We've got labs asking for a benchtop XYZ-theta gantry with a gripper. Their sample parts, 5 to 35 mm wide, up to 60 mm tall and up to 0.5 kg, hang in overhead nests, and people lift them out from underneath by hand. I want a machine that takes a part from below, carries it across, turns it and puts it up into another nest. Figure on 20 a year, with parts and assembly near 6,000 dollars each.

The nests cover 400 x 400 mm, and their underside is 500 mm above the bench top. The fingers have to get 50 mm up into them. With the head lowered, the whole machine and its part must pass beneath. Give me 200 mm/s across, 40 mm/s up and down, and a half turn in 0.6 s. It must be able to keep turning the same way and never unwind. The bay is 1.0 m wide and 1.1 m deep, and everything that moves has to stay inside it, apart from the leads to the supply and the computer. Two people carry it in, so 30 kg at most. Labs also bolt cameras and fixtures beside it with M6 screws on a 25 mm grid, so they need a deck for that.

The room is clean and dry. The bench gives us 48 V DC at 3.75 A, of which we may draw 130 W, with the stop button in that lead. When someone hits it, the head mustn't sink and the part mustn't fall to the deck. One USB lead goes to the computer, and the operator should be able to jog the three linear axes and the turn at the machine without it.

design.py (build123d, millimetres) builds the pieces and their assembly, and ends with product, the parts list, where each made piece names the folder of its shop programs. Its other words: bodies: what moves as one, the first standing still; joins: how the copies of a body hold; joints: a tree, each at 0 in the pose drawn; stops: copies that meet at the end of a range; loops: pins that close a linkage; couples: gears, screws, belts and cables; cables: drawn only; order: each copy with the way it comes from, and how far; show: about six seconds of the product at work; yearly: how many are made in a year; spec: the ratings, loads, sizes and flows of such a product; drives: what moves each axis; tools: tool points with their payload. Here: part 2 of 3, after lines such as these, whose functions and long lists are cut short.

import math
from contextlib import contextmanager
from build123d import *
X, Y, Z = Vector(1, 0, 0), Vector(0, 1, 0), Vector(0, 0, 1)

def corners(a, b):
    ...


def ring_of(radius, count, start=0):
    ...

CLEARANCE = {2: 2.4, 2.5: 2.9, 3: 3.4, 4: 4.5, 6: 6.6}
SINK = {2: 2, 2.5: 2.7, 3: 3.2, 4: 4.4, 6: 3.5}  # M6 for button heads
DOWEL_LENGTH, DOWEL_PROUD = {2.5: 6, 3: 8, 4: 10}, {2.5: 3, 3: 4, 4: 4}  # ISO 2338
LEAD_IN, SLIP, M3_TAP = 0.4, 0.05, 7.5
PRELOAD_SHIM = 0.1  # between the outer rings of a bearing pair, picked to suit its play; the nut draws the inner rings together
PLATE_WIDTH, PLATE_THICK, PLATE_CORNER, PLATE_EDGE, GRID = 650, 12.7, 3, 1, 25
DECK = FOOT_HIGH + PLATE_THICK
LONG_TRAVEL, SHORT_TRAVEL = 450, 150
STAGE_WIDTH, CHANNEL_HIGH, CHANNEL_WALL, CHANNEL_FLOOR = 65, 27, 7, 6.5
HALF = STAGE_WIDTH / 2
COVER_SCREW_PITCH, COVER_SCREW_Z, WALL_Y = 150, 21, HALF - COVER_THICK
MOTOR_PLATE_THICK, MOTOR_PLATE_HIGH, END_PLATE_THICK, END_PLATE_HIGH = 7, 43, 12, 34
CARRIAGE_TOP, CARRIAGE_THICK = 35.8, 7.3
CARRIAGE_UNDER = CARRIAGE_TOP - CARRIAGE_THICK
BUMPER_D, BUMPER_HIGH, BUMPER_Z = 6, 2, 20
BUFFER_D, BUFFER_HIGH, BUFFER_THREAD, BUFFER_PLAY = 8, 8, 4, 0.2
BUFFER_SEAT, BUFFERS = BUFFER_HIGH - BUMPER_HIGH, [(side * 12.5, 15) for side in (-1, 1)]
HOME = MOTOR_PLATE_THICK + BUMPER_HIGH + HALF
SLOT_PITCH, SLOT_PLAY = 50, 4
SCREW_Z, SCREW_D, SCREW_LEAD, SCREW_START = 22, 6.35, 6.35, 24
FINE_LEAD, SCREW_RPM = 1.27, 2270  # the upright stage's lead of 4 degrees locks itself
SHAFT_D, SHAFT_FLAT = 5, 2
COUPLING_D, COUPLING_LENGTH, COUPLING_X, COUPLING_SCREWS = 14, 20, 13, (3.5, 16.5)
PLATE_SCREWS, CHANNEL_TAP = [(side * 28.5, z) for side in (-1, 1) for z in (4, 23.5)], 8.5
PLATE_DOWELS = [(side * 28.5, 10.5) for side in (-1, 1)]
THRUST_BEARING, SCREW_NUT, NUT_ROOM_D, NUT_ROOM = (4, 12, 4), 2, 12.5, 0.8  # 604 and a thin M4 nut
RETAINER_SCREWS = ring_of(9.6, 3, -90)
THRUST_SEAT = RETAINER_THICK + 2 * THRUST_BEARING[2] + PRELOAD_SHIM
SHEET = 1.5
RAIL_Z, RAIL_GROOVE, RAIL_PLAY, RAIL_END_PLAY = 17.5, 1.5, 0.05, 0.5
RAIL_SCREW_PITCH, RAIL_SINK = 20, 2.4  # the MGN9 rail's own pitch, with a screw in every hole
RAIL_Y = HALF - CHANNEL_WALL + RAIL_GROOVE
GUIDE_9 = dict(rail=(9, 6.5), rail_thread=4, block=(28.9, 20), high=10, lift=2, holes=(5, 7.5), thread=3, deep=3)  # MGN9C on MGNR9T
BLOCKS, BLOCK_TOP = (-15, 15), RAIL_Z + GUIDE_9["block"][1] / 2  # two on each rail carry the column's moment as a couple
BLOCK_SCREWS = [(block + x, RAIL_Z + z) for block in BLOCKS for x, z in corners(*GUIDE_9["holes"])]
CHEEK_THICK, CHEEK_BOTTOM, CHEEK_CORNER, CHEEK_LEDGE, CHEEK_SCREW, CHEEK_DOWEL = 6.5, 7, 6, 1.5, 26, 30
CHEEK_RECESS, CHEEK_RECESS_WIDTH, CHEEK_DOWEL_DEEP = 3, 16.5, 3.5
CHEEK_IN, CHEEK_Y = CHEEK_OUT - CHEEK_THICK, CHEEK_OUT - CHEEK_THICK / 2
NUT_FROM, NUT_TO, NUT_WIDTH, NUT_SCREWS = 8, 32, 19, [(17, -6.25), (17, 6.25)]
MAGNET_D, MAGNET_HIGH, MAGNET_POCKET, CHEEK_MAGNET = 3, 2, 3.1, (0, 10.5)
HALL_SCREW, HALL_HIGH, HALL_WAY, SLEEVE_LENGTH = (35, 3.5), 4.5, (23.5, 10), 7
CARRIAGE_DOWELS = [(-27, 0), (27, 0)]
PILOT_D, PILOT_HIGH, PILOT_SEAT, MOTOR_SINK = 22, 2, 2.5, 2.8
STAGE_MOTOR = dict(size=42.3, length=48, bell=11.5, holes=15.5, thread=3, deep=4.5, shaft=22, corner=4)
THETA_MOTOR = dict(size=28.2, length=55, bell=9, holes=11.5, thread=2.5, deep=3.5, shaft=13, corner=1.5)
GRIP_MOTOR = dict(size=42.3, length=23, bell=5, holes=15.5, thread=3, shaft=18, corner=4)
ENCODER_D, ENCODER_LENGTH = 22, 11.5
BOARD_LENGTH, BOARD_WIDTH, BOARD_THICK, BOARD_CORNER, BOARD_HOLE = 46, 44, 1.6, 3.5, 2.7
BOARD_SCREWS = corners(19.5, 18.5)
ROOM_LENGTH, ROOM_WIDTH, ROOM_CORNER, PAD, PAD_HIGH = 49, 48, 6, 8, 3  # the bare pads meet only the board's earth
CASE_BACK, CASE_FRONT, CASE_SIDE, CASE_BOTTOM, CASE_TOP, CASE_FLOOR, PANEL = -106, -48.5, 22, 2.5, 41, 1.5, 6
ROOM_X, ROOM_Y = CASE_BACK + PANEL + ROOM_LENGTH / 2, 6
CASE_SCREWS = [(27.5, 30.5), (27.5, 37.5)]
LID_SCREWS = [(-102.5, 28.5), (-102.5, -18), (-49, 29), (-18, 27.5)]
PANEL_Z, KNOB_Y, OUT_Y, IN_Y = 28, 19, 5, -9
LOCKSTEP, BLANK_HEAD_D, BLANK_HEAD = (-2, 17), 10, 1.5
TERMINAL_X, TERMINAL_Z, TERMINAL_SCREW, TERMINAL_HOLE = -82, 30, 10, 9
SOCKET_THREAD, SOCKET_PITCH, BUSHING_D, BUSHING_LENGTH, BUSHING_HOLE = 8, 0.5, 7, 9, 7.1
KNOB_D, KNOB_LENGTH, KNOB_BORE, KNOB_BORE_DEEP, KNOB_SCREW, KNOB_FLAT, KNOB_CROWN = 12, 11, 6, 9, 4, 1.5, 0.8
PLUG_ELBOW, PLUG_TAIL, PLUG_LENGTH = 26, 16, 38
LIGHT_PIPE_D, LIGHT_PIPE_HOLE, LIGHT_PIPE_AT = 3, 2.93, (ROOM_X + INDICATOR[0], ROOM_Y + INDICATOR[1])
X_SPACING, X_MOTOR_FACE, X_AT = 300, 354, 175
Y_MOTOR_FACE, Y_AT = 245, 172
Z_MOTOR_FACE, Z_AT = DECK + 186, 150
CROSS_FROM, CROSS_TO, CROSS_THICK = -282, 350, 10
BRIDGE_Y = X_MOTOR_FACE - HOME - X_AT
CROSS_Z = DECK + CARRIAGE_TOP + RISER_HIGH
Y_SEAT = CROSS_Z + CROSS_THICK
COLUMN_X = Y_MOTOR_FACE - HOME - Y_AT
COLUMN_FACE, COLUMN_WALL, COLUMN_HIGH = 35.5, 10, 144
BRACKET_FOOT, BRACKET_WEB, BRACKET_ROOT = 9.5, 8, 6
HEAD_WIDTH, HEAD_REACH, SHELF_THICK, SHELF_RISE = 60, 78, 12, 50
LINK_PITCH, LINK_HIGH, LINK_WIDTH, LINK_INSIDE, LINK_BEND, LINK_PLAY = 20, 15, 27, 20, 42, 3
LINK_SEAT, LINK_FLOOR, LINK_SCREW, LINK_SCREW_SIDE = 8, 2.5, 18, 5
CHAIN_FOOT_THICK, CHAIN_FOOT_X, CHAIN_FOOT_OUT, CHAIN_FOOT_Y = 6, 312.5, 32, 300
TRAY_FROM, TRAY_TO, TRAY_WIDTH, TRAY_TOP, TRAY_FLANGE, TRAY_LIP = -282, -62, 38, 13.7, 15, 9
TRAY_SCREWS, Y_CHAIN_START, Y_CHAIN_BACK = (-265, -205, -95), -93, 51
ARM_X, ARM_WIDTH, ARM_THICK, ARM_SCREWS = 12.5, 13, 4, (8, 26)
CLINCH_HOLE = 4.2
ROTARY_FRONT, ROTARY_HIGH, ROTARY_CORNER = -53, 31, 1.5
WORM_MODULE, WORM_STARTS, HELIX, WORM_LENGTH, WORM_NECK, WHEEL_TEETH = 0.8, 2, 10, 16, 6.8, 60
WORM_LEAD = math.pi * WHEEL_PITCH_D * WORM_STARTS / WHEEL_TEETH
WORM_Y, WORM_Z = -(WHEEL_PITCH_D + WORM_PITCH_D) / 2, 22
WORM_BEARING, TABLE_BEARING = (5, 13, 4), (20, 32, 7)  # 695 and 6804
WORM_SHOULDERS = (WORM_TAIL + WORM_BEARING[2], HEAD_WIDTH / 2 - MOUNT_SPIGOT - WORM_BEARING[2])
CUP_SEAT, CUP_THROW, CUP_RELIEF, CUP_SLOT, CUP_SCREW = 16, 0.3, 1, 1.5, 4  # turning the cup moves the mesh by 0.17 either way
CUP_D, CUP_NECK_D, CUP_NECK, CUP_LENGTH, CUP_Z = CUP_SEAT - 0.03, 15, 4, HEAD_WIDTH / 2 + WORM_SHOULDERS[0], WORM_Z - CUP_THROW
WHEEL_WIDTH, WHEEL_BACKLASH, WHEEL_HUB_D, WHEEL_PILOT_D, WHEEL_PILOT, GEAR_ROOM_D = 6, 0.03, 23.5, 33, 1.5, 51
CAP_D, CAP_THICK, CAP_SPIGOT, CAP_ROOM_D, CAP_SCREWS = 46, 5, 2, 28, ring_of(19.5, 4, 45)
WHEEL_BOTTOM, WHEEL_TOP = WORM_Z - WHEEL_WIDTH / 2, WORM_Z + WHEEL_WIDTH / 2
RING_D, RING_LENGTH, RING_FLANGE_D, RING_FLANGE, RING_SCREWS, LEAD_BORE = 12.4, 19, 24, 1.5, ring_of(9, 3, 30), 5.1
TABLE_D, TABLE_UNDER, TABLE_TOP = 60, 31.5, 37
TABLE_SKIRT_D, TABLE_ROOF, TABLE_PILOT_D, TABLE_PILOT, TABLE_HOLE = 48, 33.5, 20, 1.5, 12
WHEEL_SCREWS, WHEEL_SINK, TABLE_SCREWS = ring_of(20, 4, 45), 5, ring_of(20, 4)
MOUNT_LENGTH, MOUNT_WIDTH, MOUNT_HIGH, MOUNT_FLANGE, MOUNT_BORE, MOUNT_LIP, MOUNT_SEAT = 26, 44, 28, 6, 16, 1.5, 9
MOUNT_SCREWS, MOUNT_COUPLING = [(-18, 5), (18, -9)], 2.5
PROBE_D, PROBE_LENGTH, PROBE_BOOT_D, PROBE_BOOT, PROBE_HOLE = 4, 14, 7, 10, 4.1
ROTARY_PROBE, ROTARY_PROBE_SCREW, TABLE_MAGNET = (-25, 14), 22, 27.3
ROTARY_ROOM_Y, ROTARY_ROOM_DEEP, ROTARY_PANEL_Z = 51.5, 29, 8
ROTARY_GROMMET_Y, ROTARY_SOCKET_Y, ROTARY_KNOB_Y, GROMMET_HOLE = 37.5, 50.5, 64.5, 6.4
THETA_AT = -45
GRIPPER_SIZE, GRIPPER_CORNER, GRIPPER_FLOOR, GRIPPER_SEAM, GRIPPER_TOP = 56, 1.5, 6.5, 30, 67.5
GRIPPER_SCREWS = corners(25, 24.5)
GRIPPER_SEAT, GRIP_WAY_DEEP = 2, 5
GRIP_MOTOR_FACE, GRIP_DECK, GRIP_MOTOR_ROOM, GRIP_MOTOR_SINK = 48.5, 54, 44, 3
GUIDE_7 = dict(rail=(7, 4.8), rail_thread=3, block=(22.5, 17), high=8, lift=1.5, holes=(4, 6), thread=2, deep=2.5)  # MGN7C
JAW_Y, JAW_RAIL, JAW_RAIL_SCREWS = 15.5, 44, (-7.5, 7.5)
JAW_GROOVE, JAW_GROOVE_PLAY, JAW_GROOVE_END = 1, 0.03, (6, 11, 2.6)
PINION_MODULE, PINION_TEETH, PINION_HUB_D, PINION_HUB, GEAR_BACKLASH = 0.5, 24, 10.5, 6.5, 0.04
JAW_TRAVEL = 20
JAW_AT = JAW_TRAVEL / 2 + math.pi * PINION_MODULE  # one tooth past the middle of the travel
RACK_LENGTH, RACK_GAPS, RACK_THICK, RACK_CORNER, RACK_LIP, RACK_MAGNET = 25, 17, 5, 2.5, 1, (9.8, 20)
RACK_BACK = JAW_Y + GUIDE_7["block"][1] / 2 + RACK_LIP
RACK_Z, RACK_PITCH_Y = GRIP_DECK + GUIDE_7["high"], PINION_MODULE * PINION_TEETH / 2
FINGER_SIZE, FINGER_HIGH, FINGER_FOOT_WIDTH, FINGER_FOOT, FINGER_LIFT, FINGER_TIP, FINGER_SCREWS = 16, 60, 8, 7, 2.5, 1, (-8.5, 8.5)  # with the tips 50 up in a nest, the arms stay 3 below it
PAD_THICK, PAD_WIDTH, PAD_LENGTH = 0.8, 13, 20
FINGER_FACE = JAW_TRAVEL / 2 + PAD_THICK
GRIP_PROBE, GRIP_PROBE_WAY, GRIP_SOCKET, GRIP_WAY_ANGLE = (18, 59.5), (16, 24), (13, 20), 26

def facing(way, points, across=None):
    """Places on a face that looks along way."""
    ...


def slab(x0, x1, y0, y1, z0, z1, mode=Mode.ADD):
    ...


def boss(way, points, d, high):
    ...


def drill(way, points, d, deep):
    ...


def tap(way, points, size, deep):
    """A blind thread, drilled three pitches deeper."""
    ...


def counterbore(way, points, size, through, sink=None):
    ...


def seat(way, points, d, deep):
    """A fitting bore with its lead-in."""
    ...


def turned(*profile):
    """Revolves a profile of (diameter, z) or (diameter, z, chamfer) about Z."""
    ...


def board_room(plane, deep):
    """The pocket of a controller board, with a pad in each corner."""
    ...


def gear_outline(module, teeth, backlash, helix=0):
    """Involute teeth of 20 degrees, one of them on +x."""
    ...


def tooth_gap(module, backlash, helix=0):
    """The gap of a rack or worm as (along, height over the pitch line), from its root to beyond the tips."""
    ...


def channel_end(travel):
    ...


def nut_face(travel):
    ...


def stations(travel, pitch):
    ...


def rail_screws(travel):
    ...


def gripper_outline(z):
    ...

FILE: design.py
def make_gripper_base():
    side = GRIPPER_SIZE / 2
    with BuildPart() as base:
        extrude(gripper_outline(0), amount=GRIPPER_SEAM)
        board_room(Plane.XY.offset(GRIPPER_SEAM), GRIPPER_SEAM - GRIPPER_FLOOR)
        seat(-Z, [(0, 0, 0)], TABLE_PILOT_D, GRIPPER_SEAT)
        with BuildSketch():  # way of the slip ring's lead
            SlotCenterPoint(ring_of(side, 1, GRIP_WAY_ANGLE)[0], (0, 0), 5.5)
        extrude(amount=GRIP_WAY_DEEP, mode=Mode.SUBTRACT)
        counterbore(Z, [(x, y, GRIPPER_FLOOR) for x, y in TABLE_SCREWS], 3, GRIPPER_FLOOR)
        drill(-Z, [(x, y, 0) for x, y in BOARD_SCREWS], 2.5, GRIPPER_FLOOR + PAD_HIGH)
        tap(Z, [(x, y, GRIPPER_SEAM) for x, y in GRIPPER_SCREWS], 3, M3_TAP)
        drill(X, [(side, *GRIP_SOCKET)], SOCKET_THREAD, PANEL)
        drill(Y, [(GRIP_PROBE_WAY[0], side, GRIP_PROBE_WAY[1])], CLEARANCE[3], PANEL)
    return base.part


def make_gripper_body():
    side, holes, deck, room = GRIPPER_SIZE / 2, GRIP_MOTOR["holes"], GRIP_DECK - GRIP_MOTOR_FACE, RACK_LENGTH + JAW_TRAVEL
    with BuildPart() as body:
        extrude(gripper_outline(GRIPPER_SEAM), amount=GRIPPER_TOP - GRIPPER_SEAM)
        with BuildSketch(Plane.XY.offset(GRIPPER_SEAM)):
            RectangleRounded(GRIP_MOTOR_ROOM, GRIP_MOTOR_ROOM, ROOM_CORNER)
        extrude(amount=GRIP_MOTOR_FACE - GRIPPER_SEAM, mode=Mode.SUBTRACT)
        with BuildSketch(Plane.XY.offset(GRIPPER_TOP)):  # its end walls stop the racks
            RectangleRounded(room, 2 * RACK_BACK + 1, 3)
        extrude(amount=GRIP_DECK + JAW_GROOVE - GRIPPER_TOP, mode=Mode.SUBTRACT)
        with BuildSketch(Plane.XY.offset(GRIP_DECK)):  # grooves set the rails' distance from the pinion; their ends clear the rails' corners
            with GridLocations(0, 2 * JAW_Y, 1, 2):
                Rectangle(room - JAW_GROOVE_END[0], GUIDE_7["rail"][0] + JAW_GROOVE_PLAY)
            with Locations(*corners((room - JAW_GROOVE_END[0]) / 2, JAW_Y)):
                RectangleRounded(*JAW_GROOVE_END)
        extrude(amount=JAW_GROOVE, mode=Mode.SUBTRACT)
        seat(-Z, [(0, 0, GRIP_MOTOR_FACE)], PILOT_D, deck + JAW_GROOVE)  # NEMA 17 pilot
        drill(Z, [(x, y, GRIP_DECK) for x, y in corners(holes, holes)], 3, deck)
        counterbore(-Z, [(x, way * JAW_Y, GRIP_MOTOR_FACE) for x in JAW_RAIL_SCREWS for way in (-1, 1)], 3, deck)
        drill(Z, [(x, y, GRIPPER_TOP) for x, y in GRIPPER_SCREWS], CLEARANCE[3], GRIPPER_TOP - GRIPPER_SEAM)
        drill(X, [(side, *GRIP_PROBE)], PROBE_HOLE, PANEL)
        drill(Z, [(side - 2.75, GRIP_PROBE[0], GRIPPER_TOP)], 3, GRIPPER_TOP - GRIP_PROBE[1])
    return body.part


def make_gripper_cover():
    with BuildPart() as cover:
        extrude(gripper_outline(0), amount=SHEET)
        with BuildSketch():
            with GridLocations(0, 2 * JAW_Y, 1, 2):
                RectangleRounded(RACK_LENGTH + JAW_TRAVEL + 2, FINGER_FOOT_WIDTH + 1, 1)
        extrude(amount=SHEET, mode=Mode.SUBTRACT)
        drill(Z, [(x, y, SHEET) for x, y in GRIPPER_SCREWS], CLEARANCE[3], SHEET)
    return cover.part


def make_pinion():
    with BuildPart() as pinion:
        extrude(gear_outline(PINION_MODULE, PINION_TEETH, GEAR_BACKLASH), amount=RACK_THICK, dir=Z)
        boss(-Z, [(0, 0, 0)], PINION_HUB_D, PINION_HUB)
        seat(-Z, [(0, 0, -PINION_HUB)], SHAFT_D, PINION_HUB + RACK_THICK)
        drill(X, [(PINION_HUB_D / 2, 0, -PINION_HUB / 2)], 3, PINION_HUB_D / 2)
    return pinion.part


def make_rack():
    pitch = math.pi * PINION_MODULE
    with BuildPart() as rack:
        with BuildSketch() as outline:
            with Locations((0, RACK_BACK)):
                Rectangle(RACK_LENGTH, RACK_BACK - RACK_PITCH_Y + PINION_MODULE, align=(Align.CENTER, Align.MAX))
            chamfer(outline.vertices().group_by(Axis.Y)[-1], RACK_CORNER)
            with GridLocations(pitch, 0, RACK_GAPS, 1):
                Polygon(*[(along, RACK_PITCH_Y - h) for along, h in tooth_gap(PINION_MODULE, GEAR_BACKLASH)][::-1], align=None, mode=Mode.SUBTRACT)
        extrude(amount=RACK_THICK)
        extrude(outline.sketch, amount=-RACK_LIP)
        slab(-RACK_LENGTH, RACK_LENGTH, 0, RACK_BACK - RACK_LIP, -RACK_LIP, 0, Mode.SUBTRACT)  # leaves a lip that lies on the block's reference side
        counterbore(Z, [(x, JAW_Y + y, RACK_THICK) for x, y in corners(*GUIDE_7["holes"])], 2, RACK_THICK)
        drill(Z, [(x, JAW_Y, RACK_THICK) for x in FINGER_SCREWS], 3, RACK_THICK)
        drill(-Z, [(*RACK_MAGNET, 0)], MAGNET_POCKET, MAGNET_HIGH)
    return rack.part


def make_finger():
    face, back, half = FINGER_FACE, FINGER_FACE + FINGER_SIZE, FINGER_SIZE / 2
    near, far, tail = JAW_Y - FINGER_FOOT_WIDTH / 2, JAW_Y + FINGER_FOOT_WIDTH / 2, RACK_LENGTH / 2
    with BuildPart() as finger:
        slab(-tail, tail, near, far, 0, FINGER_LIFT)
        with BuildSketch(Plane.XY.offset(FINGER_LIFT)) as arm:
            Polygon((-tail, near), (face, near), (face, -half), (back, -half), (back, far), (-tail, far), align=None)
            fillet(arm.vertices().sort_by_distance((face, near, 0))[0], 3.2)
        extrude(amount=FINGER_FOOT - FINGER_LIFT)
        slab(face, back, -half, half, FINGER_FOOT, FINGER_HIGH)
        chamfer(finger.edges().group_by(Axis.Z)[-1], FINGER_TIP)
        counterbore(Z, [(x, JAW_Y, FINGER_FOOT) for x in FINGER_SCREWS], 3, FINGER_FOOT)
    return finger.part


# ================================================================ bought pieces
def make_screw(standard, size, length):
    key = {2: 1.5, 2.5: 2, 3: 2.5, 4: 3, 6: 5}[size]
    with BuildPart() as screw:
        turned((0, -length), (size, -length, size / 10), (size, 0), (0, 0))
        if standard == "ISO4762":
            top = size
            turned((0, 0), ({2: 3.8, 2.5: 4.5, 3: 5.5, 4: 7, 6: 10}[size], 0), ({2: 3.8, 2.5: 4.5, 3: 5.5, 4: 7, 6: 10}[size], top, size / 10), (0, top))
        elif standard == "ISO7380":
            head, top, key = {2.5: (4.7, 1.4, 1.5), 3: (5.7, 1.65, 2), 4: (7.6, 2.2, 2.5), 6: (10.5, 3.3, 4)}[size]
            turned((0, 0), (head, 0), (head, 0.15 * top), (0.9 * head, 0.4 * top), (0.48 * head, top), (0, top))
        else:
            top, key = 0, size / 2
        with BuildSketch(Plane.XY.offset(top)):
            RegularPolygon(key / 2, 6, major_radius=False)
        extrude(amount=-size / 3, mode=Mode.SUBTRACT)
    return screw.part


def make_round(*profile):
    with BuildPart() as piece:
        turned(*profile)
    return piece.part


def make_pin(d, length, edge):
    return make_round((0, 0), (d, 0, edge), (d, length, edge), (0, length))


def make_dowel(size):
    return make_pin(size, DOWEL_LENGTH[size], size / 10)


def make_shim(bore, outside):
    return make_round((bore, 0), (outside, 0), (outside, PRELOAD_SHIM), (bore, PRELOAD_SHIM))


def make_buffer():
    return make_round((3, 0), (BUFFER_D, 0), (BUFFER_D, BUFFER_HIGH, LEAD_IN), (0, BUFFER_HIGH), (0, BUFFER_THREAD), (3, BUFFER_THREAD))


def make_blanking_plug():
    with BuildPart() as plug:
        turned((0, -PANEL), (SOCKET_THREAD, -PANEL, LEAD_IN), (SOCKET_THREAD, 0), (BLANK_HEAD_D, 0), (BLANK_HEAD_D, BLANK_HEAD, LEAD_IN), (0, BLANK_HEAD))
        with BuildSketch(Plane.XY.offset(BLANK_HEAD)):
            RegularPolygon(2, 6, major_radius=False)
        extrude(amount=-3, mode=Mode.SUBTRACT)
    return plug.part


def make_foot(d, high):
    return make_round((0, -high), (0.84 * d, -high), (d, 0), (0, 0))


def make_clinch_nut():
    return make_round((3, -0.9), (CLINCH_HOLE, -0.9), (CLINCH_HOLE, 0), (6.3, 0), (6.3, 1.5), (3, 1.5))


def make_grommet():
    return make_round((4, -PANEL - 1), (7.4, -PANEL - 1), (7.4, -PANEL), (GROMMET_HOLE, -PANEL), (GROMMET_HOLE, 0), (9, 0), (9, 1.5, 0.5), (4, 1.5))


def make_lead_sleeve(bore, outside):
    return make_round((bore, 0), (outside, 0), (outside, SLEEVE_LENGTH), (bore, SLEEVE_LENGTH))


def make_grip_pad():
    with BuildPart() as pad:
        slab(-PAD_THICK, 0, -PAD_WIDTH / 2, PAD_WIDTH / 2, -PAD_LENGTH, 0)
    return pad.part


def make_light_pipe():
    return make_round((0, -32), (LIGHT_PIPE_D, -32), (LIGHT_PIPE_D, 0), (4, 0), (3, 0.8), (0, 0.8))


def make_hall_probe():
    return make_round((0, 0), (PROBE_D, 0, 0.3), (PROBE_D, PROBE_LENGTH), (PROBE_BOOT_D, PROBE_LENGTH), (PROBE_BOOT_D, PROBE_LENGTH + PROBE_BOOT, 1), (0, PROBE_LENGTH + PROBE_BOOT))


def make_slip_ring_rotor():
    return make_round((0, 2.1), (7.6, 2.1), (7.6, RING_LENGTH - 2.1), (5, RING_LENGTH - 2.1), (5, RING_LENGTH + 7, LEAD_IN), (0, RING_LENGTH + 7))


def make_nut(size, flats, high):
    with BuildPart() as nut:
        with BuildSketch():
            RegularPolygon(flats / 2, 6, major_radius=False)
        extrude(amount=high)
        drill(-Z, [(0, 0, 0)], size, high)
    return nut.part


def make_preload_nut():
    with BuildPart() as nut:
        turned((TABLE_BEARING[0], 0), (32, 0), (32, 4.3), (26, 6), (TABLE_BEARING[0], 6))
        with PolarLocations(16, 4):
            Box(4, 4, 12, mode=Mode.SUBTRACT)
    return nut.part


def make_inner_ring(bore, outside, width):
    land = bore + 0.32 * (outside - bore)
    return make_round((bore, 0), (land, 0), (land, width), (bore, width))


def make_outer_ring(bore, outside, width):
    shield, land = bore + 0.32 * (outside - bore) + 0.06, outside - 0.3 * (outside - bore)
    return make_round((shield, 0.3), (land, 0.3), (land, 0), (outside, 0), (outside, width), (land, width), (land, width - 0.3), (shield, width - 0.3))


def rail_section(guide, play=0.0):
    width, high = guide["rail"]
    with BuildSketch(Plane.YZ) as section:
        Rectangle(width + 2 * play, high + play, align=(Align.CENTER, Align.MIN))
        with Locations((-width / 2, high - 1.6), (width / 2, high - 1.6)):
            Circle(0.8 - play, mode=Mode.SUBTRACT)
    return section.sketch


def make_rail(guide, start, end, holes):
    with BuildPart() as rail:
        extrude(Pos(start, 0, 0) * rail_section(guide), amount=end - start)
        drill(-Z, [(x, 0, 0) for x in holes], guide["rail_thread"], guide["rail"][1])
    return rail.part


def make_stage_rail(travel):
    return make_rail(GUIDE_9, MOTOR_PLATE_THICK + RAIL_END_PLAY, channel_end(travel) - RAIL_END_PLAY, rail_screws(travel))


def make_ball_block(guide):
    length, width = guide["block"]
    with BuildPart() as block:
        slab(-length / 2, length / 2, -width / 2, width / 2, guide["lift"], guide["high"])
        extrude(rail_section(guide, 0.02), amount=length, both=True, mode=Mode.SUBTRACT)
        drill(Z, [(x, y, guide["high"]) for x, y in corners(*guide["holes"])], guide["thread"], guide["deep"])
    return block.part


def make_lead_screw(travel):
    shoulder, tip, journal = nut_face(travel) - 2 * THRUST_BEARING[2], nut_face(travel) + SCREW_NUT + 0.5, COUPLING_X + COUPLING_LENGTH + 1
    with BuildPart() as screw:
        turned((0, SCREW_START), (SHAFT_D, SCREW_START, LEAD_IN), (SHAFT_D, journal), (SCREW_D, journal), (SCREW_D, shoulder), (4, shoulder), (4, tip, LEAD_IN), (0, tip))
        slab(SHAFT_FLAT, SHAFT_D, -SHAFT_D, SHAFT_D, SCREW_START, journal - 1, Mode.SUBTRACT)
    return screw.part


def make_lead_nut():
    bottom = 2 * SCREW_Z - CARRIAGE_UNDER
    with BuildPart() as nut:
        slab(NUT_FROM, NUT_TO, -NUT_WIDTH / 2, NUT_WIDTH / 2, bottom, CARRIAGE_UNDER)
        with BuildSketch(Plane.XY.offset(bottom)):  # the preload screw spreads this slot
            SlotCenterPoint((NUT_TO - 7, NUT_WIDTH / 2), (NUT_TO - 7, -5.5), 2)
        extrude(amount=CARRIAGE_UNDER - bottom, mode=Mode.SUBTRACT)
        boss(X, [(NUT_TO - 9, 6.3, SCREW_Z)], 3, 8)
        drill(X, [(NUT_TO, 0, SCREW_Z)], SCREW_D + 0.1, NUT_TO - NUT_FROM)
        drill(Z, [(x, y, CARRIAGE_UNDER) for x, y in NUT_SCREWS], 3, CARRIAGE_UNDER - bottom)
    return nut.part


def make_coupling():
    with BuildPart() as coupling:
        turned((SHAFT_D, 0), (COUPLING_D, 0, LEAD_IN), (COUPLING_D, COUPLING_LENGTH, LEAD_IN), (SHAFT_D, COUPLING_LENGTH))
        for k in range(4):
            slab(-4.5 * (-1) ** k, COUPLING_D * (-1) ** k, -COUPLING_D, COUPLING_D, 7.5 + 1.5 * k, 8 + 1.5 * k, Mode.SUBTRACT)
        drill(X, [(COUPLING_D / 2, 0, z) for z in COUPLING_SCREWS], 3, COUPLING_D / 2)
    return coupling.part


def motor_block(motor, top, bottom, corner):
    with BuildSketch(Plane.XY.offset(bottom)) as outline:
        Rectangle(motor["size"], motor["size"])
        chamfer(outline.vertices(), corner)
    extrude(outline.sketch, amount=top - bottom)


def make_front_bell(motor):
    with BuildPart() as bell:
        motor_block(motor, 0, -motor["bell"], motor["corner"])
        boss(Z, [(0, 0, 0)], PILOT_D - 0.04, PILOT_HIGH)
        drill(Z, [(0, 0, PILOT_HIGH)], SHAFT_D + 0.06, motor["length"])
        drill(Z, [(x, y, 0) for x, y in corners(motor["holes"], motor["holes"])], motor["thread"], motor["deep"])
    return bell.part


def make_stator(motor):
    with BuildPart() as stator:
        motor_block(motor, -motor["bell"], motor["bell"] - motor["length"], motor["corner"] + 1.5)
        drill(Z, [(0, 0, 0)], motor["size"] / 2 + 0.4, motor["length"])
    return stator.part


def make_rear_bell(motor):
    with BuildPart() as bell:
        motor_block(motor, motor["bell"] - motor["length"], -motor["length"], motor["corner"])
        drill(Z, [(0, 0, 0)], SHAFT_D + 0.06, motor["length"])
    return bell.part


def make_rotor(motor):
    core, front, rear, tail = motor["size"] / 2, -motor["bell"] - 0.1, motor["bell"] + 0.1 - motor["length"], -motor["length"] - 8
    with BuildPart() as rotor:
        turned((0, tail), (SHAFT_D, tail), (SHAFT_D, rear), (core, rear), (core, front), (SHAFT_D, front), (SHAFT_D, motor["shaft"], LEAD_IN), (0, motor["shaft"]))
        boss(Z, [(0, 0, tail + 3)], ENCODER_D - 5, 0.6)  # code disc
        slab(SHAFT_FLAT, SHAFT_D, -SHAFT_D, SHAFT_D, 4, motor["shaft"], Mode.SUBTRACT)
    return rotor.part


def make_grip_stator():
    motor = GRIP_MOTOR
    with BuildPart() as stator:
        motor_block(motor, 0, -motor["length"], motor["corner"])
        boss(Z, [(0, 0, 0)], PILOT_D - 0.04, PILOT_HIGH)
        drill(Z, [(0, 0, PILOT_HIGH)], SHAFT_D + 0.06, motor["length"] + PILOT_HIGH)
        drill(Z, [(0, 0, -motor["bell"])], motor["size"] / 2 + 0.4, motor["length"] - 2 * motor["bell"])
        counterbore(-Z, [(x, y, -motor["length"]) for x, y in corners(motor["holes"], motor["holes"])], 3, motor["length"], GRIP_MOTOR_SINK)
    return stator.part


def make_encoder():
    return make_round((0, -ENCODER_LENGTH), (ENCODER_D, -ENCODER_LENGTH, 1), (ENCODER_D, 0), (ENCODER_D - 3, 0), (ENCODER_D - 3, 2.5 - ENCODER_LENGTH), (0, 2.5 - ENCODER_LENGTH))


def make_hall_switch():
    with BuildPart() as switch:
        slab(-3.5, 10.5, -3.5, 3.5, 0, HALL_HIGH)
        drill(Z, [(0, 0, HALL_HIGH)], BOARD_HOLE, HALL_HIGH)
    return switch.part


def make_link_socket():
    with BuildPart() as socket:  # M8 x 1, four pins, IEC 61076-2-104
        with BuildSketch():
            RegularPolygon(5, 6, major_radius=False)
        extrude(amount=3)
        boss(Z, [(0, 0, -PANEL)], SOCKET_THREAD, PANEL + 9)
        drill(Z, [(0, 0, 9)], 5.5, 5)
    return socket.part


def make_straight_plug():
    return make_round((SOCKET_THREAD, 3), (10, 3, 0.3), (10, 12), (8.5, 12), (8.5, 13), (9.5, 13), (9.5, PLUG_LENGTH - 10), (6, PLUG_LENGTH), (0, PLUG_LENGTH), (0, 10), (SOCKET_THREAD, 10))


def make_angled_plug():
    with BuildPart() as plug:
        turned((SOCKET_THREAD, 3), (10, 3, 0.3), (10, 12), (8.5, 12), (8.5, 13), (9.5, 13), (9.5, PLUG_ELBOW + 6, 1.5), (0, PLUG_ELBOW + 6), (0, 10), (SOCKET_THREAD, 10))
        with Locations(*facing(X, [(0, 0, PLUG_ELBOW)])):
            Cone(4.2, 3, PLUG_TAIL, align=(Align.CENTER, Align.CENTER, Align.MIN))
    return plug.part


def make_power_terminal():
    with BuildPart() as terminal:  # two pins at 5 mm pitch
        with BuildSketch():
            RectangleRounded(2 * TERMINAL_SCREW + 7, 12, 1.5)
        extrude(amount=2)
        slab(-6, 6, -4.5, 4.5, 2, 8)
        slab(-5, 5, -3.5, 3.5, 2, 8, Mode.SUBTRACT)
        boss(-Z, [(0, 0, 0)], TERMINAL_HOLE - 1, PANEL)
        drill(Z, [(side * TERMINAL_SCREW, 0, 2) for side in (-1, 1)], BOARD_HOLE, 2)
    return terminal.part


def make_power_plug():
    with BuildPart() as plug:
        slab(-5, 5, -3.5, 3.5, 2, 8)
        slab(-5.5, 5.5, -5, 8, 8, 18)
    return plug.part


def make_jog_encoder():
    with BuildPart() as encoder:
        slab(-4.75, 4.75, -4.75, 4.75, -5, 0)
        boss(Z, [(0, 0, 0)], BUSHING_D, BUSHING_LENGTH)
        drill(Z, [(0, 0, BUSHING_LENGTH)], 4.06, BUSHING_LENGTH + 1)
        drill(Z, [(0, 0, -1)], 7, 2)
    return encoder.part


def make_jog_shaft():
    start, end = BUSHING_LENGTH + 0.1, BUSHING_LENGTH + KNOB_BORE_DEEP - 1
    with BuildPart() as shaft:
        turned((0, -2.95), (6.8, -2.95), (6.8, -1.05), (4, -1.05), (4, start), (KNOB_BORE - 0.04, start), (KNOB_BORE - 0.04, end, LEAD_IN), (0, end))
        slab(KNOB_FLAT, KNOB_BORE, -KNOB_BORE, KNOB_BORE, start + 1, end, Mode.SUBTRACT)
    return shaft.part


def make_slip_ring():
    with BuildPart() as stator:
        turned((0, -RING_FLANGE - 3), (8, -RING_FLANGE - 3), (8, -RING_FLANGE), (RING_FLANGE_D, -RING_FLANGE), (RING_FLANGE_D, 0), (RING_D, 0), (RING_D, RING_LENGTH, LEAD_IN),
               (5.06, RING_LENGTH), (5.06, RING_LENGTH - 2), (8, RING_LENGTH - 2), (8, 2), (0, 2))
        drill(Z, [(x, y, 0) for x, y in RING_SCREWS], CLEARANCE[2], RING_FLANGE)
    return stator.part


def make_cable_clip():
    with BuildPart() as clip:
        slab(-6, 6, -6, 6, 0, 1.2)
        slab(-3, 3, -3.6, 3.6, 1.2, 7.6)
        drill(X, [(6, 0, 4)], 4.6, 12)
        slab(-3, 3, -1.5, 1.5, 4, 8, Mode.SUBTRACT)
    return clip.part


def link_cheeks(pivot, reach, outer):
    """The pair of cheeks round one pivot: the outer ones have the eyes, the inner ones the pins."""
    near, thick = (LINK_INSIDE / 2 + 1.8, 1.7) if outer else (LINK_INSIDE / 2, 1.6)
    for side in (-1, 1):
        with BuildSketch(Plane.XZ.offset(-side * near)) as cheek:
            with Locations((pivot, 0)):
                Circle(LINK_HIGH / 2)
            with Locations((pivot + reach / 2, 0)):
                Rectangle(abs(reach), LINK_HIGH)
        extrude(cheek.sketch, amount=-side * thick)
        if outer:
            drill(Y * side, [(pivot, side * LINK_WIDTH / 2, 0)], 5.2, thick)
        else:
            boss(Y * side, [(pivot, side * (near + thick), 0)], 5, 1.8)


def make_chain_link():
    middle, half = LINK_PITCH / 2, LINK_HIGH / 2
    with BuildPart() as link:
        link_cheeks(0, middle, False)
        link_cheeks(LINK_PITCH, -middle, True)
        for side in (-1, 1):
            slab(middle - 2, middle + 2, side * LINK_INSIDE / 2, side * LINK_WIDTH / 2, -half, half)
        slab(middle - 5, middle + 2, -LINK_INSIDE / 2, LINK_INSIDE / 2, half - 2, half)
        slab(0, middle + 2, -LINK_INSIDE / 2, LINK_INSIDE / 2, -half, 2 - half)
    return link.part


def make_end_link(way):
    """The fixed end (way -1) has the eyes, the moving end (way 1) the pins."""
    with BuildPart() as link:
        link_cheeks(0, way * LINK_PITCH / 2, way < 0)
        slab(way * 8, way * (LINK_SCREW + 7), -LINK_WIDTH / 2, LINK_WIDTH / 2, -LINK_SEAT, LINK_HIGH / 2)
        slab(way * 8, way * (LINK_SCREW + 7), -LINK_INSIDE / 2, LINK_INSIDE / 2, LINK_FLOOR - LINK_SEAT, LINK_HIGH, Mode.SUBTRACT)
        drill(-Z, [(way * LINK_SCREW, side * LINK_SCREW_SIDE, -LINK_SEAT) for side in (-1, 1)], CLEARANCE[3], LINK_FLOOR)
    return link.part


# ================================================================ where the units stand
WORLD = Location()
X_STAGES = [Location(Plane((side * X_SPACING / 2, X_MOTOR_FACE, DECK), -Y, Z)) for side in (-1, 1)]
Y_STAGE = Location(Plane((Y_MOTOR_FACE, BRIDGE_Y, Y_SEAT), -X, Z))

Z_STAGE = Location(Plane((COLUMN_X, BRIDGE_Y - COLUMN_FACE, Z_MOTOR_FACE), Z, -Y))
CROSS = Pos(0, BRIDGE_Y, CROSS_Z)
COLUMN = Y_STAGE * Pos(HOME + Y_AT, 0, CARRIAGE_TOP)
ROTARY = Pos(COLUMN_X, BRIDGE_Y - COLUMN_FACE - CARRIAGE_TOP - HEAD_REACH, Z_MOTOR_FACE + HOME + Z_AT + SHELF_RISE)
TABLE = ROTARY * Rot(0, 0, THETA_AT)
GRIPPER = TABLE * Pos(0, 0, TABLE_TOP)
WORM = ROTARY * Location(Plane((0, WORM_Y, WORM_Z), Z, X))
STAGE_SHAFT = Location(Plane((0, 0, SCREW_Z), Z, X))
STAGE_BOARD = Pos(ROOM_X, ROOM_Y, CASE_BOTTOM + CASE_FLOOR + PAD_HIGH)
ROTARY_BOARD = Location(Plane((0, ROTARY_ROOM_Y, ROTARY_ROOM_DEEP - PAD_HIGH), Y, -Z))
GRIPPER_BOARD = Pos(0, 0, GRIPPER_FLOOR + PAD_HIGH)

# A chain leaves its fixed pin along x and sags; its bend opens as the upper run grows. end: the moving pin.
CHAINS = {
    "X": dict(frame=Location(Plane((CHAIN_FOOT_X + CHAIN_FOOT_OUT, CHAIN_FOOT_Y + GRID - LINK_SCREW, DECK + CHAIN_FOOT_THICK + LINK_SEAT), -Y, Z)), links=29, sag=2, radius=33.5,
              end=(CHAIN_FOOT_Y - BRIDGE_Y - GRID / 2, CROSS_Z - DECK - 2 * (CHAIN_FOOT_THICK + LINK_SEAT)), on="frame", to="bridge"),
    "Y": dict(frame=CROSS * Location(Plane((Y_CHAIN_START, Y_CHAIN_BACK, TRAY_TOP + LINK_SEAT), -X, Z)), links=22, sag=0, radius=32,
              end=(Y_CHAIN_START - COLUMN_X + ARM_X + LINK_SCREW, CROSS_THICK + CARRIAGE_TOP + BRACKET_FOOT + ARM_THICK - TRAY_TOP), on="bridge", to="column"),
}
CHAIN_CAMBER = 0.011


def chain_pins(chain, moved=0.0):
    """The pins of a chain, as x + iz, with its carriage moved so far."""
    end, radius = complex(*chain["end"]) + moved, chain["radius"] - CHAIN_CAMBER * moved
    turn = lambda angle: complex(math.cos(angle), math.sin(angle))
    sag, lower = -math.radians(chain["sag"]), (chain["links"] * LINK_PITCH + end.real - math.pi * radius) / 2
    for _ in range(10):
        centre = (lower + 1j * radius) * turn(sag)
        away = end - centre
        heading = math.atan2(away.imag, away.real) % math.tau + math.asin(radius / abs(away))

        def along(s):
            bent = min(max(sag + (s - lower) / radius, sag), heading)
            return centre + (s - lower - (bent - sag) * radius - 1j * radius) * turn(bent)

        pins, s = [0j], 0
        for _ in range(chain["links"]):
            for _ in range(6):
                s += LINK_PITCH - abs(along(s) - pins[-1])
            pins.append(along(s))
        lower += ((pins[-1] - end) / turn(heading)).real / 2
    return pins


def link_angles(pins):
    return [(math.degrees(math.atan2((b - a).imag, (b - a).real)) + 90) % 360 - 90 for a, b in zip(pins, pins[1:])]


def link_bends(chain, moved=0.0):
    angles = link_angles(chain_pins(chain, moved))
    return [b - a for a, b in zip([0, *angles], angles)]


# ================================================================ assembly, in its order
PLACES, BODIES, JOINS, JOINTS, COUPLES, STOPS, LOOPS, DRIVES, CABLES, STEPS = {}, {"frame": []}, [], [], [], [], [], [], [], [[]]
SCREW_NAMES = {"ISO4762": "Cap screw", "ISO7380": "Button screw", "ISO4026": "Set screw"}
CAP, BUTTON, SET = SCREW_NAMES
SCREWS = {}


def point(frame, p=(0, 0, 0)):
    return [round(v, 4) for v in (frame * Pos(*p)).position]


def direction(frame, way):
    return [round(b - a, 4) for a, b in zip(point(frame), point(frame, way))]


def copy(piece, body, place):
    PLACES.setdefault(piece, []).append(place)
    name = f"{piece}-{len(PLACES[piece])}"
    BODIES.setdefault(body, []).append(name)
    return name


def step(names, frame=WORLD, *moves):
    """One step of the order; moves lead from the place outward."""
    how = {"path": [direction(frame, m) for m in moves]} if len(moves) > 1 else {"from": direction(frame, moves[0].normalized()), "travel": round(moves[0].length)} if moves else {}
    STEPS[-1].append({"put": list(names), **how})
    return names


def put(piece, body, place, *moves):
    return step([copy(piece, body, place)], place, *moves)[0]


def screws(standard, size, length, body, frame, way, points, travel=0):
    piece = f"{SCREW_NAMES[standard]} M{size}x{length}"
    SCREWS[piece] = (standard, size, length)
    return step([copy(piece, body, frame * at) for at in facing(way, points)], frame, way * (travel or length + 10))


@contextmanager
def group(name, frame, *moves):
    STEPS.append([])
    yield
    steps = STEPS.pop()
    STEPS[-1].append({"group": name, "steps": steps})
    step(["@" + name], frame, *moves)


def joint(name, kind, on, moves, frame, way, **more):
    JOINTS.append({"name": name, "type": kind, "on": on, "moves": moves, "at": point(frame), "axis": direction(frame, way), **more})


def fit_bearing(name, fixed, turning, place, move, drawn=0):
    return step([copy(f"Bearing {name} outer ring", fixed, place), copy(f"Bearing {name} inner ring", turning, place * Pos(0, 0, drawn))], place, move)


def fit_bearing_pair(name, width, fixed, turning, place, move):
    """Back to back, from place along z: the shim spreads the outer rings, and the inner rings meet."""
    fit_bearing(name, fixed, turning, place, move, PRELOAD_SHIM / 2)
    put(f"Shim {name}", fixed, place * Pos(0, 0, width), move)
    fit_bearing(name, fixed, turning, place * Pos(0, 0, width + PRELOAD_SHIM), move, -PRELOAD_SHIM / 2)


def fit_motor(name, motor, fixed, turning, face):
    parts = [copy(f"{name} {part}", fixed, face) for part in ("stator", "front bell", "rear bell")]
    rotor = copy(f"{name} rotor", turning, face)
    step([*parts, copy(f"{name} encoder", fixed, face * Pos(0, 0, -motor["length"])), rotor])
    return parts[0], rotor


def fit_board(body, board):
    put("Controller board", body, board, Z * 45)
    screws(CAP, 2.5, 6, body, board, Z, [(x, y, BOARD_THICK) for x, y in BOARD_SCREWS], 45)


def fit_knob(name, body, inside):
    """inside: on the inner face of the panel, z outward, x toward the pocket's opening."""
    encoder, shaft = step([copy("Jog encoder", body, inside), copy("Jog encoder shaft", f"{name} knob", inside)], inside, -Z * 20, X * 30)
    put("Panel nut", body, inside * Pos(0, 0, PANEL), Z * 20)
    knob = inside * Pos(0, 0, BUSHING_LENGTH + 0.5)
    put("Knob", f"{name} knob", knob, Z * 20)
    screws(SET, 3, 4, f"{name} knob", knob, X, [(KNOB_FLAT + 4, 0, KNOB_SCREW)])
    joint(f"{name} knob", "hinge", body, f"{name} knob", inside, Z, holds_by=[encoder, shaft])


def fit_dowels(size, body, host, frame, way, points):
    piece, sunk = f"Dowel {size}x{DOWEL_LENGTH[size]}", Pos(0, 0, DOWEL_PROUD[size] - DOWEL_LENGTH[size])
    for dowel in step([copy(piece, body, frame * at * sunk) for at in facing(way, points)], frame, way * 15):
        JOINS.append([dowel, host, "press"])


def build_stage(name, axis, frame, travel, at, fixed, moving):
    size, turning, end = "Long" if travel == LONG_TRAVEL else "Short", f"{name} screw", channel_end(travel)
    nut_piece, screw_lead = ("Fine lead nut", FINE_LEAD) if axis == "Z" else ("Lead nut", SCREW_LEAD)
    slide, shaft, outside = frame * Pos(HOME + at, 0, 0), frame * STAGE_SHAFT, end + END_PLATE_THICK
    put(f"{size} channel", fixed, frame)
    put("Hall switch", fixed, frame * Pos(*HALL_SCREW, CHANNEL_FLOOR), Z * 30)
    screws(BUTTON, 2.5, 10, fixed, frame, Z, [(*HALL_SCREW, CHANNEL_FLOOR + HALL_HIGH)], 30)
    for side in (1, -1):
        wall, cheek_at = Location(Plane((0, side * RAIL_Y, RAIL_Z), X, -Y * side)), slide * Rot(0, 0, 90 - 90 * side)
        with group(f"{name} guide {'AB'[side < 0]}", frame, -Y * 3 * side, Z * 30):
            step([copy(f"{size} rail", fixed, frame * wall), *[copy("Ball block", moving, slide * Pos(x, 0, 0) * wall) for x in BLOCKS]])
            cheek = put("Cheek", moving, cheek_at, -Y * 15)
            screws(CAP, 3, 6, moving, cheek_at, -Y, [(x, CHEEK_IN + CHEEK_RECESS, z) for x, z in BLOCK_SCREWS])
            if side > 0:
                JOINS.append([put("Home magnet", moving, cheek_at * facing(Y, [(CHEEK_MAGNET[0], CHEEK_IN, CHEEK_MAGNET[1])])[0], -Z * 10), cheek, "glue"])
        screws(BUTTON, GUIDE_9["rail_thread"], 8, fixed, frame, Y * side, [(x, side * (WALL_Y - RAIL_SINK), RAIL_Z) for x in rail_screws(travel)])
        step([copy(f"{size} side cover", fixed, frame * Location(Plane.XZ.offset(-HALF if side > 0 else WALL_Y)))], frame, Y * side * 15)
        screws(BUTTON, 2.5, 5, fixed, frame, Y * side, [(x, side * HALF, COVER_SCREW_Z) for x in stations(travel, COVER_SCREW_PITCH)])
    with group(f"{name} motor end", frame, -X * 50):
        stator, rotor = fit_motor("Stage motor", STAGE_MOTOR, fixed, turning, shaft)
        plate = put("Motor plate", fixed, frame, X * 30)
        screws(BUTTON, 3, 8, fixed, shaft, Z, [(x, y, MOTOR_PLATE_THICK - MOTOR_SINK) for x, y in corners(STAGE_MOTOR["holes"], STAGE_MOTOR["holes"])])
        fit_dowels(3, fixed, plate, frame, X, [(MOTOR_PLATE_THICK, y, z) for y, z in PLATE_DOWELS])
        near = put("Bumper", fixed, frame * facing(-X, [(MOTOR_PLATE_THICK, -CHEEK_Y, BUMPER_Z)])[0], -Z * 20)
        JOINS.append([near, plate, "glue"])
        JOINS.append([put("Lead sleeve", fixed, frame * facing(X, [(0, *HALL_WAY)])[0], Z * 15), plate, "press"])
        put("Coupling", turning, shaft * Pos(0, 0, COUPLING_X), Z * 20)
        screws(SET, 3, 4, turning, shaft, X, [(SHAFT_FLAT + 4, 0, COUPLING_X + COUPLING_SCREWS[0])], 25)
    screws(CAP, 3, 10, fixed, frame, -X, [(SINK[3], y, z) for y, z in PLATE_SCREWS])
    screw, nut = step([copy(f"{size} lead screw", turning, shaft), copy(nut_piece, moving, slide)], frame, X * 12, Z * 30)
    screws(SET, 3, 4, turning, shaft, X, [(SHAFT_FLAT + 4, 0, COUPLING_X + COUPLING_SCREWS[1])], 25)
    with group(f"{name} far end", frame, X * 30):
        plate = put("End plate", fixed, frame * Pos(end, 0, 0))
        fit_dowels(3, fixed, plate, frame, -X, [(end, y, z) for y, z in PLATE_DOWELS])
        fit_bearing_pair("604", THRUST_BEARING[2], fixed, turning, frame * facing(-X, [(end + THRUST_SEAT, 0, SCREW_Z)])[0], Z * 25)
        put("Bearing retainer", fixed, frame * Location(Plane((end, 0, SCREW_Z), Y, X)), -Z * 15)
        screws(CAP, 2.5, 10, fixed, frame, X, [(outside - SINK[2.5], y, SCREW_Z + z) for y, z in RETAINER_SCREWS])
        far, _ = step([copy("Buffer", fixed, frame * p) for p in facing(-X, [(end + BUFFER_SEAT, y, z) for y, z in BUFFERS])], frame, -X * 15)
        screws(CAP, 3, 6, fixed, frame, X, [(outside - SINK[3], y, z) for y, z in BUFFERS])
    screws(CAP, 3, 16, fixed, frame, X, [(outside - SINK[3], y, z) for y, z in PLATE_SCREWS])
    put("Nut M4", turning, shaft * Pos(0, 0, nut_face(travel)), Z * 15)
    with group(f"{name} carriage", slide, Z * 30):
        carriage = put("Carriage", moving, slide)
        fit_dowels(2.5, moving, carriage, slide, -Z, [(side * CHEEK_DOWEL, CHEEK_Y, CARRIAGE_UNDER) for side in (-1, 1)])
        fit_dowels(4, moving, carriage, slide, Z, [(x, y, CARRIAGE_TOP) for x, y in CARRIAGE_DOWELS])
    screws(CAP, 3, 10, moving, slide, Z, [(x, y, CARRIAGE_TOP - SINK[3]) for x, y in corners(CHEEK_SCREW, CHEEK_Y)])
    screws(CAP, 3, 16, moving, slide, Z, [(x, y, CARRIAGE_TOP - SINK[3]) for x, y in NUT_SCREWS])  # tightened at the far end, where the screw centres its nut
    with group(f"{name} controller", frame, -X * 70):
        housing = put("Controller housing", fixed, frame)
        JOINS.append([put("Duct sleeve", fixed, frame * facing(X, [(CASE_FRONT - SLEEVE_LENGTH / 2, *HALL_WAY)])[0], Z * 55), housing, "press"])
        fit_board(fixed, frame * STAGE_BOARD)
        step([copy("Link socket", fixed, frame * p) for p in facing(-X, [(CASE_BACK, y, PANEL_Z) for y in (IN_Y, OUT_Y)], Z)], frame, -X * 15)
        put("Lockstep socket" if axis == "X" else "Blanking plug", fixed, frame * facing(-X, [(CASE_BACK, *LOCKSTEP)], Z)[0], Z * 15)
        fit_knob(name, fixed, frame * Location(Plane((CASE_BACK + PANEL, KNOB_Y, PANEL_Z), Z, -X)))
        terminal = frame * Location(Plane((TERMINAL_X, -CASE_SIDE, TERMINAL_Z), X, -Y))
        put("Power terminal", fixed, terminal, Z * 15)
        screws(BUTTON, 2.5, 6, fixed, terminal, Z, [(side * TERMINAL_SCREW, 0, 2) for side in (-1, 1)])
    screws(CAP, 3, 10, fixed, frame, X, [(MOTOR_PLATE_THICK - SINK[3], y, z) for y, z in CASE_SCREWS])
    lid = put("Controller lid", fixed, frame * Pos(0, 0, CASE_TOP), Z * 15)
    screws(BUTTON, 2.5, 6, fixed, frame, Z, [(x, y, CASE_TOP + SHEET) for x, y in LID_SCREWS])
    JOINS.append([put("Light pipe", fixed, frame * Pos(*LIGHT_PIPE_AT, CASE_TOP + SHEET), Z * 40), lid, "press"])
    # Each X stage has its own guides, stops and 75 N motor, but only the left one's are listed for the one X joint
    if not any(j["name"] == axis for j in JOINTS):
        joint(axis, "slide", fixed, moving, slide * Pos(0, 0, RAIL_Z), X, range=[-at, travel - at])
        STOPS.extend([{"joint": axis, "at": -at, "between": [cheek, near]}, {"joint": axis, "at": travel - at, "between": [cheek, far]}])
        DRIVES.append({"joint": axis, "by": [stator, rotor], "rated": 75, "peak": 100, "speed": round(screw_lead * SCREW_RPM / 60), "brake": False})
    joint(turning, "hinge", fixed, turning, shaft * Pos(0, 0, nut_face(travel) - THRUST_BEARING[2]), Z)
    COUPLES.append({"follows": turning, "drive": axis, "ratio": -360 / screw_lead, "between": [screw, nut], "unit": True})


def bolt_stage(frame, body, slots):
    screws(BUTTON, 6, 12, body, frame, Z, [(HOME + k * SLOT_PITCH, side * GRID / 2, CHANNEL_FLOOR - SINK[6]) for k in slots for side in (-1, 1)], 60)


def build_rotary():
    side = HEAD_WIDTH / 2
    put("Rotary housing", "head", ROTARY)
    with group("spindle", ROTARY, -Z * 45):
        spindle = put("Spindle", "gripper", TABLE)
        fit_bearing_pair("6804", TABLE_BEARING[2], "head", "gripper", ROTARY * Pos(0, 0, CAP_SPIGOT), Z * 40)
    wheel = put("Worm wheel", "gripper", TABLE, Z * 30)
    JOINS.append([put("Preload nut", "gripper", TABLE * Pos(0, 0, WHEEL_TOP + WHEEL_PILOT), Z * 15), spindle, "glue"])  # thread locker
    put("Bearing cap", "head", ROTARY, -Z * 15)
    screws(CAP, 2.5, 8, "head", ROTARY, -Z, [(x, y, SINK[2.5] - CAP_THICK) for x, y in CAP_SCREWS])
    with group("table", TABLE, Z * 20):
        table = put("Rotary table", "gripper", TABLE)
        JOINS.append([put("Home magnet", "gripper", TABLE * Pos(TABLE_MAGNET, 0, TABLE_UNDER), -Z * 15), table, "glue"])
    screws(CAP, 2.5, 12, "gripper", TABLE, Z, [(x, y, TABLE_TOP - WHEEL_SINK) for x, y in WHEEL_SCREWS])
    ring = ROTARY * Pos(0, 0, -CAP_THICK)
    JOINS.append([step([copy("Slip ring", "head", ring), copy("Slip ring rotor", "gripper", ring)], ring, -Z * 35)[1], spindle, "glue"])  # a dab of silicone, which lets go
    screws(CAP, 2, 5, "head", ring, -Z, [(x, y, -RING_FLANGE) for x, y in RING_SCREWS])
    worm = put("Worm", "worm", WORM, Z * 70)
    STEPS[-1][-1].update(lead=WORM_LEAD, at=point(WORM))
    for way, shoulder in zip((-1, 1), WORM_SHOULDERS):
        _, inner = fit_bearing("695", "head", "worm", WORM * facing(Z * way, [(0, 0, shoulder)])[0], Z * 25)
        JOINS.append([inner, worm, "press"])  # the journals are ground to k5, and drawn at their nominal size
    mount = ROTARY * Pos(side, WORM_Y, WORM_Z)
    with group("theta motor", ROTARY, X * 25):
        stator, rotor = fit_motor("Theta motor", THETA_MOTOR, "head", "worm", WORM * Pos(0, 0, side + MOUNT_LENGTH) * Rot(180, 0, 0))
        put("Coupling", "worm", WORM * Pos(0, 0, side + MOUNT_COUPLING), -Z * 20)
        screws(SET, 3, 4, "worm", mount, Z, [(MOUNT_COUPLING + COUPLING_SCREWS[1], 0, SHAFT_FLAT + 4)])
        put("Motor mount", "head", mount, -X * 35)
        screws(CAP, 2.5, 20, "head", mount, -X, [(MOUNT_SEAT, y, z) for y, z in corners(THETA_MOTOR["holes"], THETA_MOTOR["holes"])], 35)
    screws(CAP, 3, 12, "head", mount, X, [(MOUNT_FLANGE, y, z) for y, z in MOUNT_SCREWS])
    put("Eccentric cup", "head", WORM * Pos(-CUP_THROW, 0, -side), -Z * 20)  # pushed in, it takes up the worm's end play; turned, the backlash
    screws(SET, 4, 6, "head", ROTARY, -Y, [(CUP_SCREW - side, WORM_Y - CUP_NECK_D / 2 - 6, CUP_Z)])
    screws(SET, 3, 4, "worm", mount, Z, [(MOUNT_COUPLING + COUPLING_SCREWS[0], 0, SHAFT_FLAT + 4)], 20)
    put("Hall probe", "head", ROTARY * facing(-Z, [(*ROTARY_PROBE, ROTARY_HIGH)])[0], Z * 40)
    screws(SET, 3, 3, "head", ROTARY, -X, [(-side, ROTARY_PROBE[1], ROTARY_PROBE_SCREW)])
    fit_board("head", ROTARY * ROTARY_BOARD)
    put("Link socket", "head", ROTARY * facing(X, [(side, ROTARY_SOCKET_Y, ROTARY_PANEL_Z)], Z)[0], Z * 15)
    put("Grommet", "head", ROTARY * facing(X, [(side, ROTARY_GROMMET_Y, ROTARY_PANEL_Z)])[0], Z * 15)
    fit_knob("theta", "head", ROTARY * Location(Plane((side - PANEL, ROTARY_KNOB_Y, ROTARY_PANEL_Z), -Z, X)))
    joint("theta", "hinge", "head", "gripper", ROTARY * Pos(0, 0, CAP_SPIGOT + TABLE_BEARING[2]), Z)
    joint("worm", "hinge", "head", "worm", WORM, Z)
    COUPLES.append({"follows": "worm", "drive": "theta", "ratio": -WHEEL_TEETH / WORM_STARTS, "between": [worm, wheel], "starts": WORM_STARTS})
    DRIVES.append({"joint": "theta", "by": [stator, rotor], "rated": 1.2, "peak": 1.8, "speed": 450, "brake": False})


def build_gripper():
    side, shift = GRIPPER_SIZE / 2, JAW_AT - JAW_TRAVEL / 2
    base = put("Gripper base", "gripper", GRIPPER, Z * 15)
    JOINS.append([put("Lead sleeve", "gripper", GRIPPER * facing(Y, [(GRIP_PROBE_WAY[0], side - PANEL, GRIP_PROBE_WAY[1])])[0], Z * 15), base, "press"])
    screws(CAP, 3, 10, "gripper", GRIPPER, Z, [(x, y, GRIPPER_FLOOR - SINK[3]) for x, y in TABLE_SCREWS], 40)
    fit_board("gripper", GRIPPER * GRIPPER_BOARD)
    put("Link socket", "gripper", GRIPPER * facing(X, [(side, *GRIP_SOCKET)], Z)[0], Z * 15)
    jaws = {"jaw A": GRIPPER, "jaw B": GRIPPER * Rot(0, 0, 180)}
    with group("gripper mechanism", GRIPPER, Z * 25):
        body = put("Gripper body", "gripper", GRIPPER)
        for jaw, frame in jaws.items():
            step([copy("Jaw rail", "gripper", frame * Pos(0, JAW_Y, GRIP_DECK)), copy("Jaw block", jaw, frame * Pos(shift, JAW_Y, GRIP_DECK))], frame, Z * 20)
            screws(CAP, 3, 6, "gripper", frame, -Z, [(x, JAW_Y, GRIP_MOTOR_FACE + SINK[3]) for x in JAW_RAIL_SCREWS], 35)
        face = GRIPPER * Pos(0, 0, GRIP_MOTOR_FACE)
        with group("grip motor", GRIPPER, -Z * 45):
            stator, _, rotor = step([copy("Grip motor stator", "gripper", face), copy("Grip motor encoder", "gripper", face * Pos(0, 0, -GRIP_MOTOR["length"])), copy("Grip motor rotor", "pinion", face)])
            pinion = put("Pinion", "pinion", GRIPPER * Pos(0, 0, RACK_Z), Z * 20)
            screws(SET, 3, 3, "pinion", GRIPPER, X, [(SHAFT_FLAT + 3, 0, RACK_Z - PINION_HUB / 2)])
        screws(CAP, 3, 25, "gripper", face, -Z, [(x, y, GRIP_MOTOR_SINK - GRIP_MOTOR["length"]) for x, y in corners(GRIP_MOTOR["holes"], GRIP_MOTOR["holes"])])
        racks = []
        for jaw, frame in jaws.items():
            at = frame * Pos(shift, 0, RACK_Z)
            with group(f"rack of {jaw}", at, Z * 15):
                racks.append(put("Rack", jaw, at))
                if jaw == "jaw A":
                    JOINS.append([put("Home magnet", jaw, at * Pos(*RACK_MAGNET, 0), -Z * 10), racks[0], "glue"])
            screws(CAP, 2, 5, jaw, at, Z, [(x, JAW_Y + y, RACK_THICK - SINK[2]) for x, y in corners(*GUIDE_7["holes"])])
        put("Hall probe", "gripper", GRIPPER * facing(X, [(side - 5, *GRIP_PROBE)])[0], Z * 15)
        screws(SET, 3, 4, "gripper", GRIPPER, Z, [(side - 2.75, GRIP_PROBE[0], GRIP_PROBE[1] + PROBE_D / 2 + 4)])
    put("Gripper cover", "gripper", GRIPPER * Pos(0, 0, GRIPPER_TOP), Z * 15)
    screws(CAP, 3, 45, "gripper", GRIPPER, Z, [(x, y, GRIPPER_TOP + SHEET) for x, y in GRIPPER_SCREWS])
    for jaw, frame in jaws.items():
        at = frame * Pos(shift, 0, RACK_Z + RACK_THICK)
        with group(f"finger of {jaw}", at, Z * 40):
            finger = put("Finger", jaw, at)
            JOINS.append([put("Grip pad", jaw, at * Pos(FINGER_FACE, 0, FINGER_HIGH - 2 * FINGER_TIP), -X * 10), finger, "glue"])
        screws(CAP, 3, 8, jaw, at, Z, [(x, JAW_Y, FINGER_FOOT - SINK[3]) for x in FINGER_SCREWS], 40)
    joint("grip", "slide", "gripper", "jaw A", jaws["jaw A"] * Pos(shift, JAW_Y, GRIP_DECK + 3), X, range=[-JAW_AT, JAW_TRAVEL - JAW_AT])
    joint("pinion", "hinge", "gripper", "pinion", face, Z)
    joint("second jaw", "slide", "gripper", "jaw B", jaws["jaw B"] * Pos(shift, JAW_Y, GRIP_DECK + 3), X, range=[-JAW_AT, JAW_TRAVEL - JAW_AT])
    COUPLES.append({"follows": "pinion", "drive": "grip", "ratio": -math.degrees(1 / RACK_PITCH_Y), "between": [pinion, racks[0]]})
    COUPLES.append({"follows": "second jaw", "drive": "pinion", "ratio": -math.radians(RACK_PITCH_Y), "between": [racks[1], pinion]})
    STOPS.extend({"joint": "grip", "at": at, "between": [racks[0], body]} for at in (-JAW_AT, JAW_TRAVEL - JAW_AT))
    # The pinion shares its force between the racks: 10 N a jaw. Without power the jaws go slack, and the part drops onto the fingers' arms or the cover.
    DRIVES.append({"joint": "grip", "by": [stator, rotor], "rated": 20, "peak": 25, "speed": 60, "brake": False})


def fit_end_link(piece, way, body, place):
    put(piece, body, place, Z * 20)
    screws(BUTTON, 3, 6, body, place, Z, [(way * LINK_SCREW, side * LINK_SCREW_SIDE, LINK_FLOOR - LINK_SEAT) for side in (-1, 1)], 25)


def fit_clinch_nuts(body, sheet, frame, points):
    for nut in step([copy("Clinch nut M3", body, frame * at) for at in facing(-Z, points)], frame, -Z * 15):
        JOINS.append([nut, sheet, "press"])


def hang_chain(axis):
    chain = CHAINS[axis]
    pins, on = chain_pins(chain), chain["on"]
    for k, (pin, angle, bend) in enumerate(zip(pins, link_angles(pins), link_bends(chain)), 1):
        body, place = f"{axis} chain {k}", chain["frame"] * Pos(pin.real, 0, pin.imag) * Rot(0, -angle, 0)
        STEPS[-1].append({"put": [copy("Chain link", body, place)], "in_place": "opened"})
        joint(body, "hinge", on, body, place, -Y, range=[round(-LINK_PLAY - bend, 1) if k > 1 else 0, round(LINK_BEND - bend, 1)], limp=True)
        on = body
    LOOPS.append({"between": [on, chain["to"]], "at": point(chain["frame"], (pins[-1].real, 0, pins[-1].imag)), "axis": direction(chain["frame"], Y)})
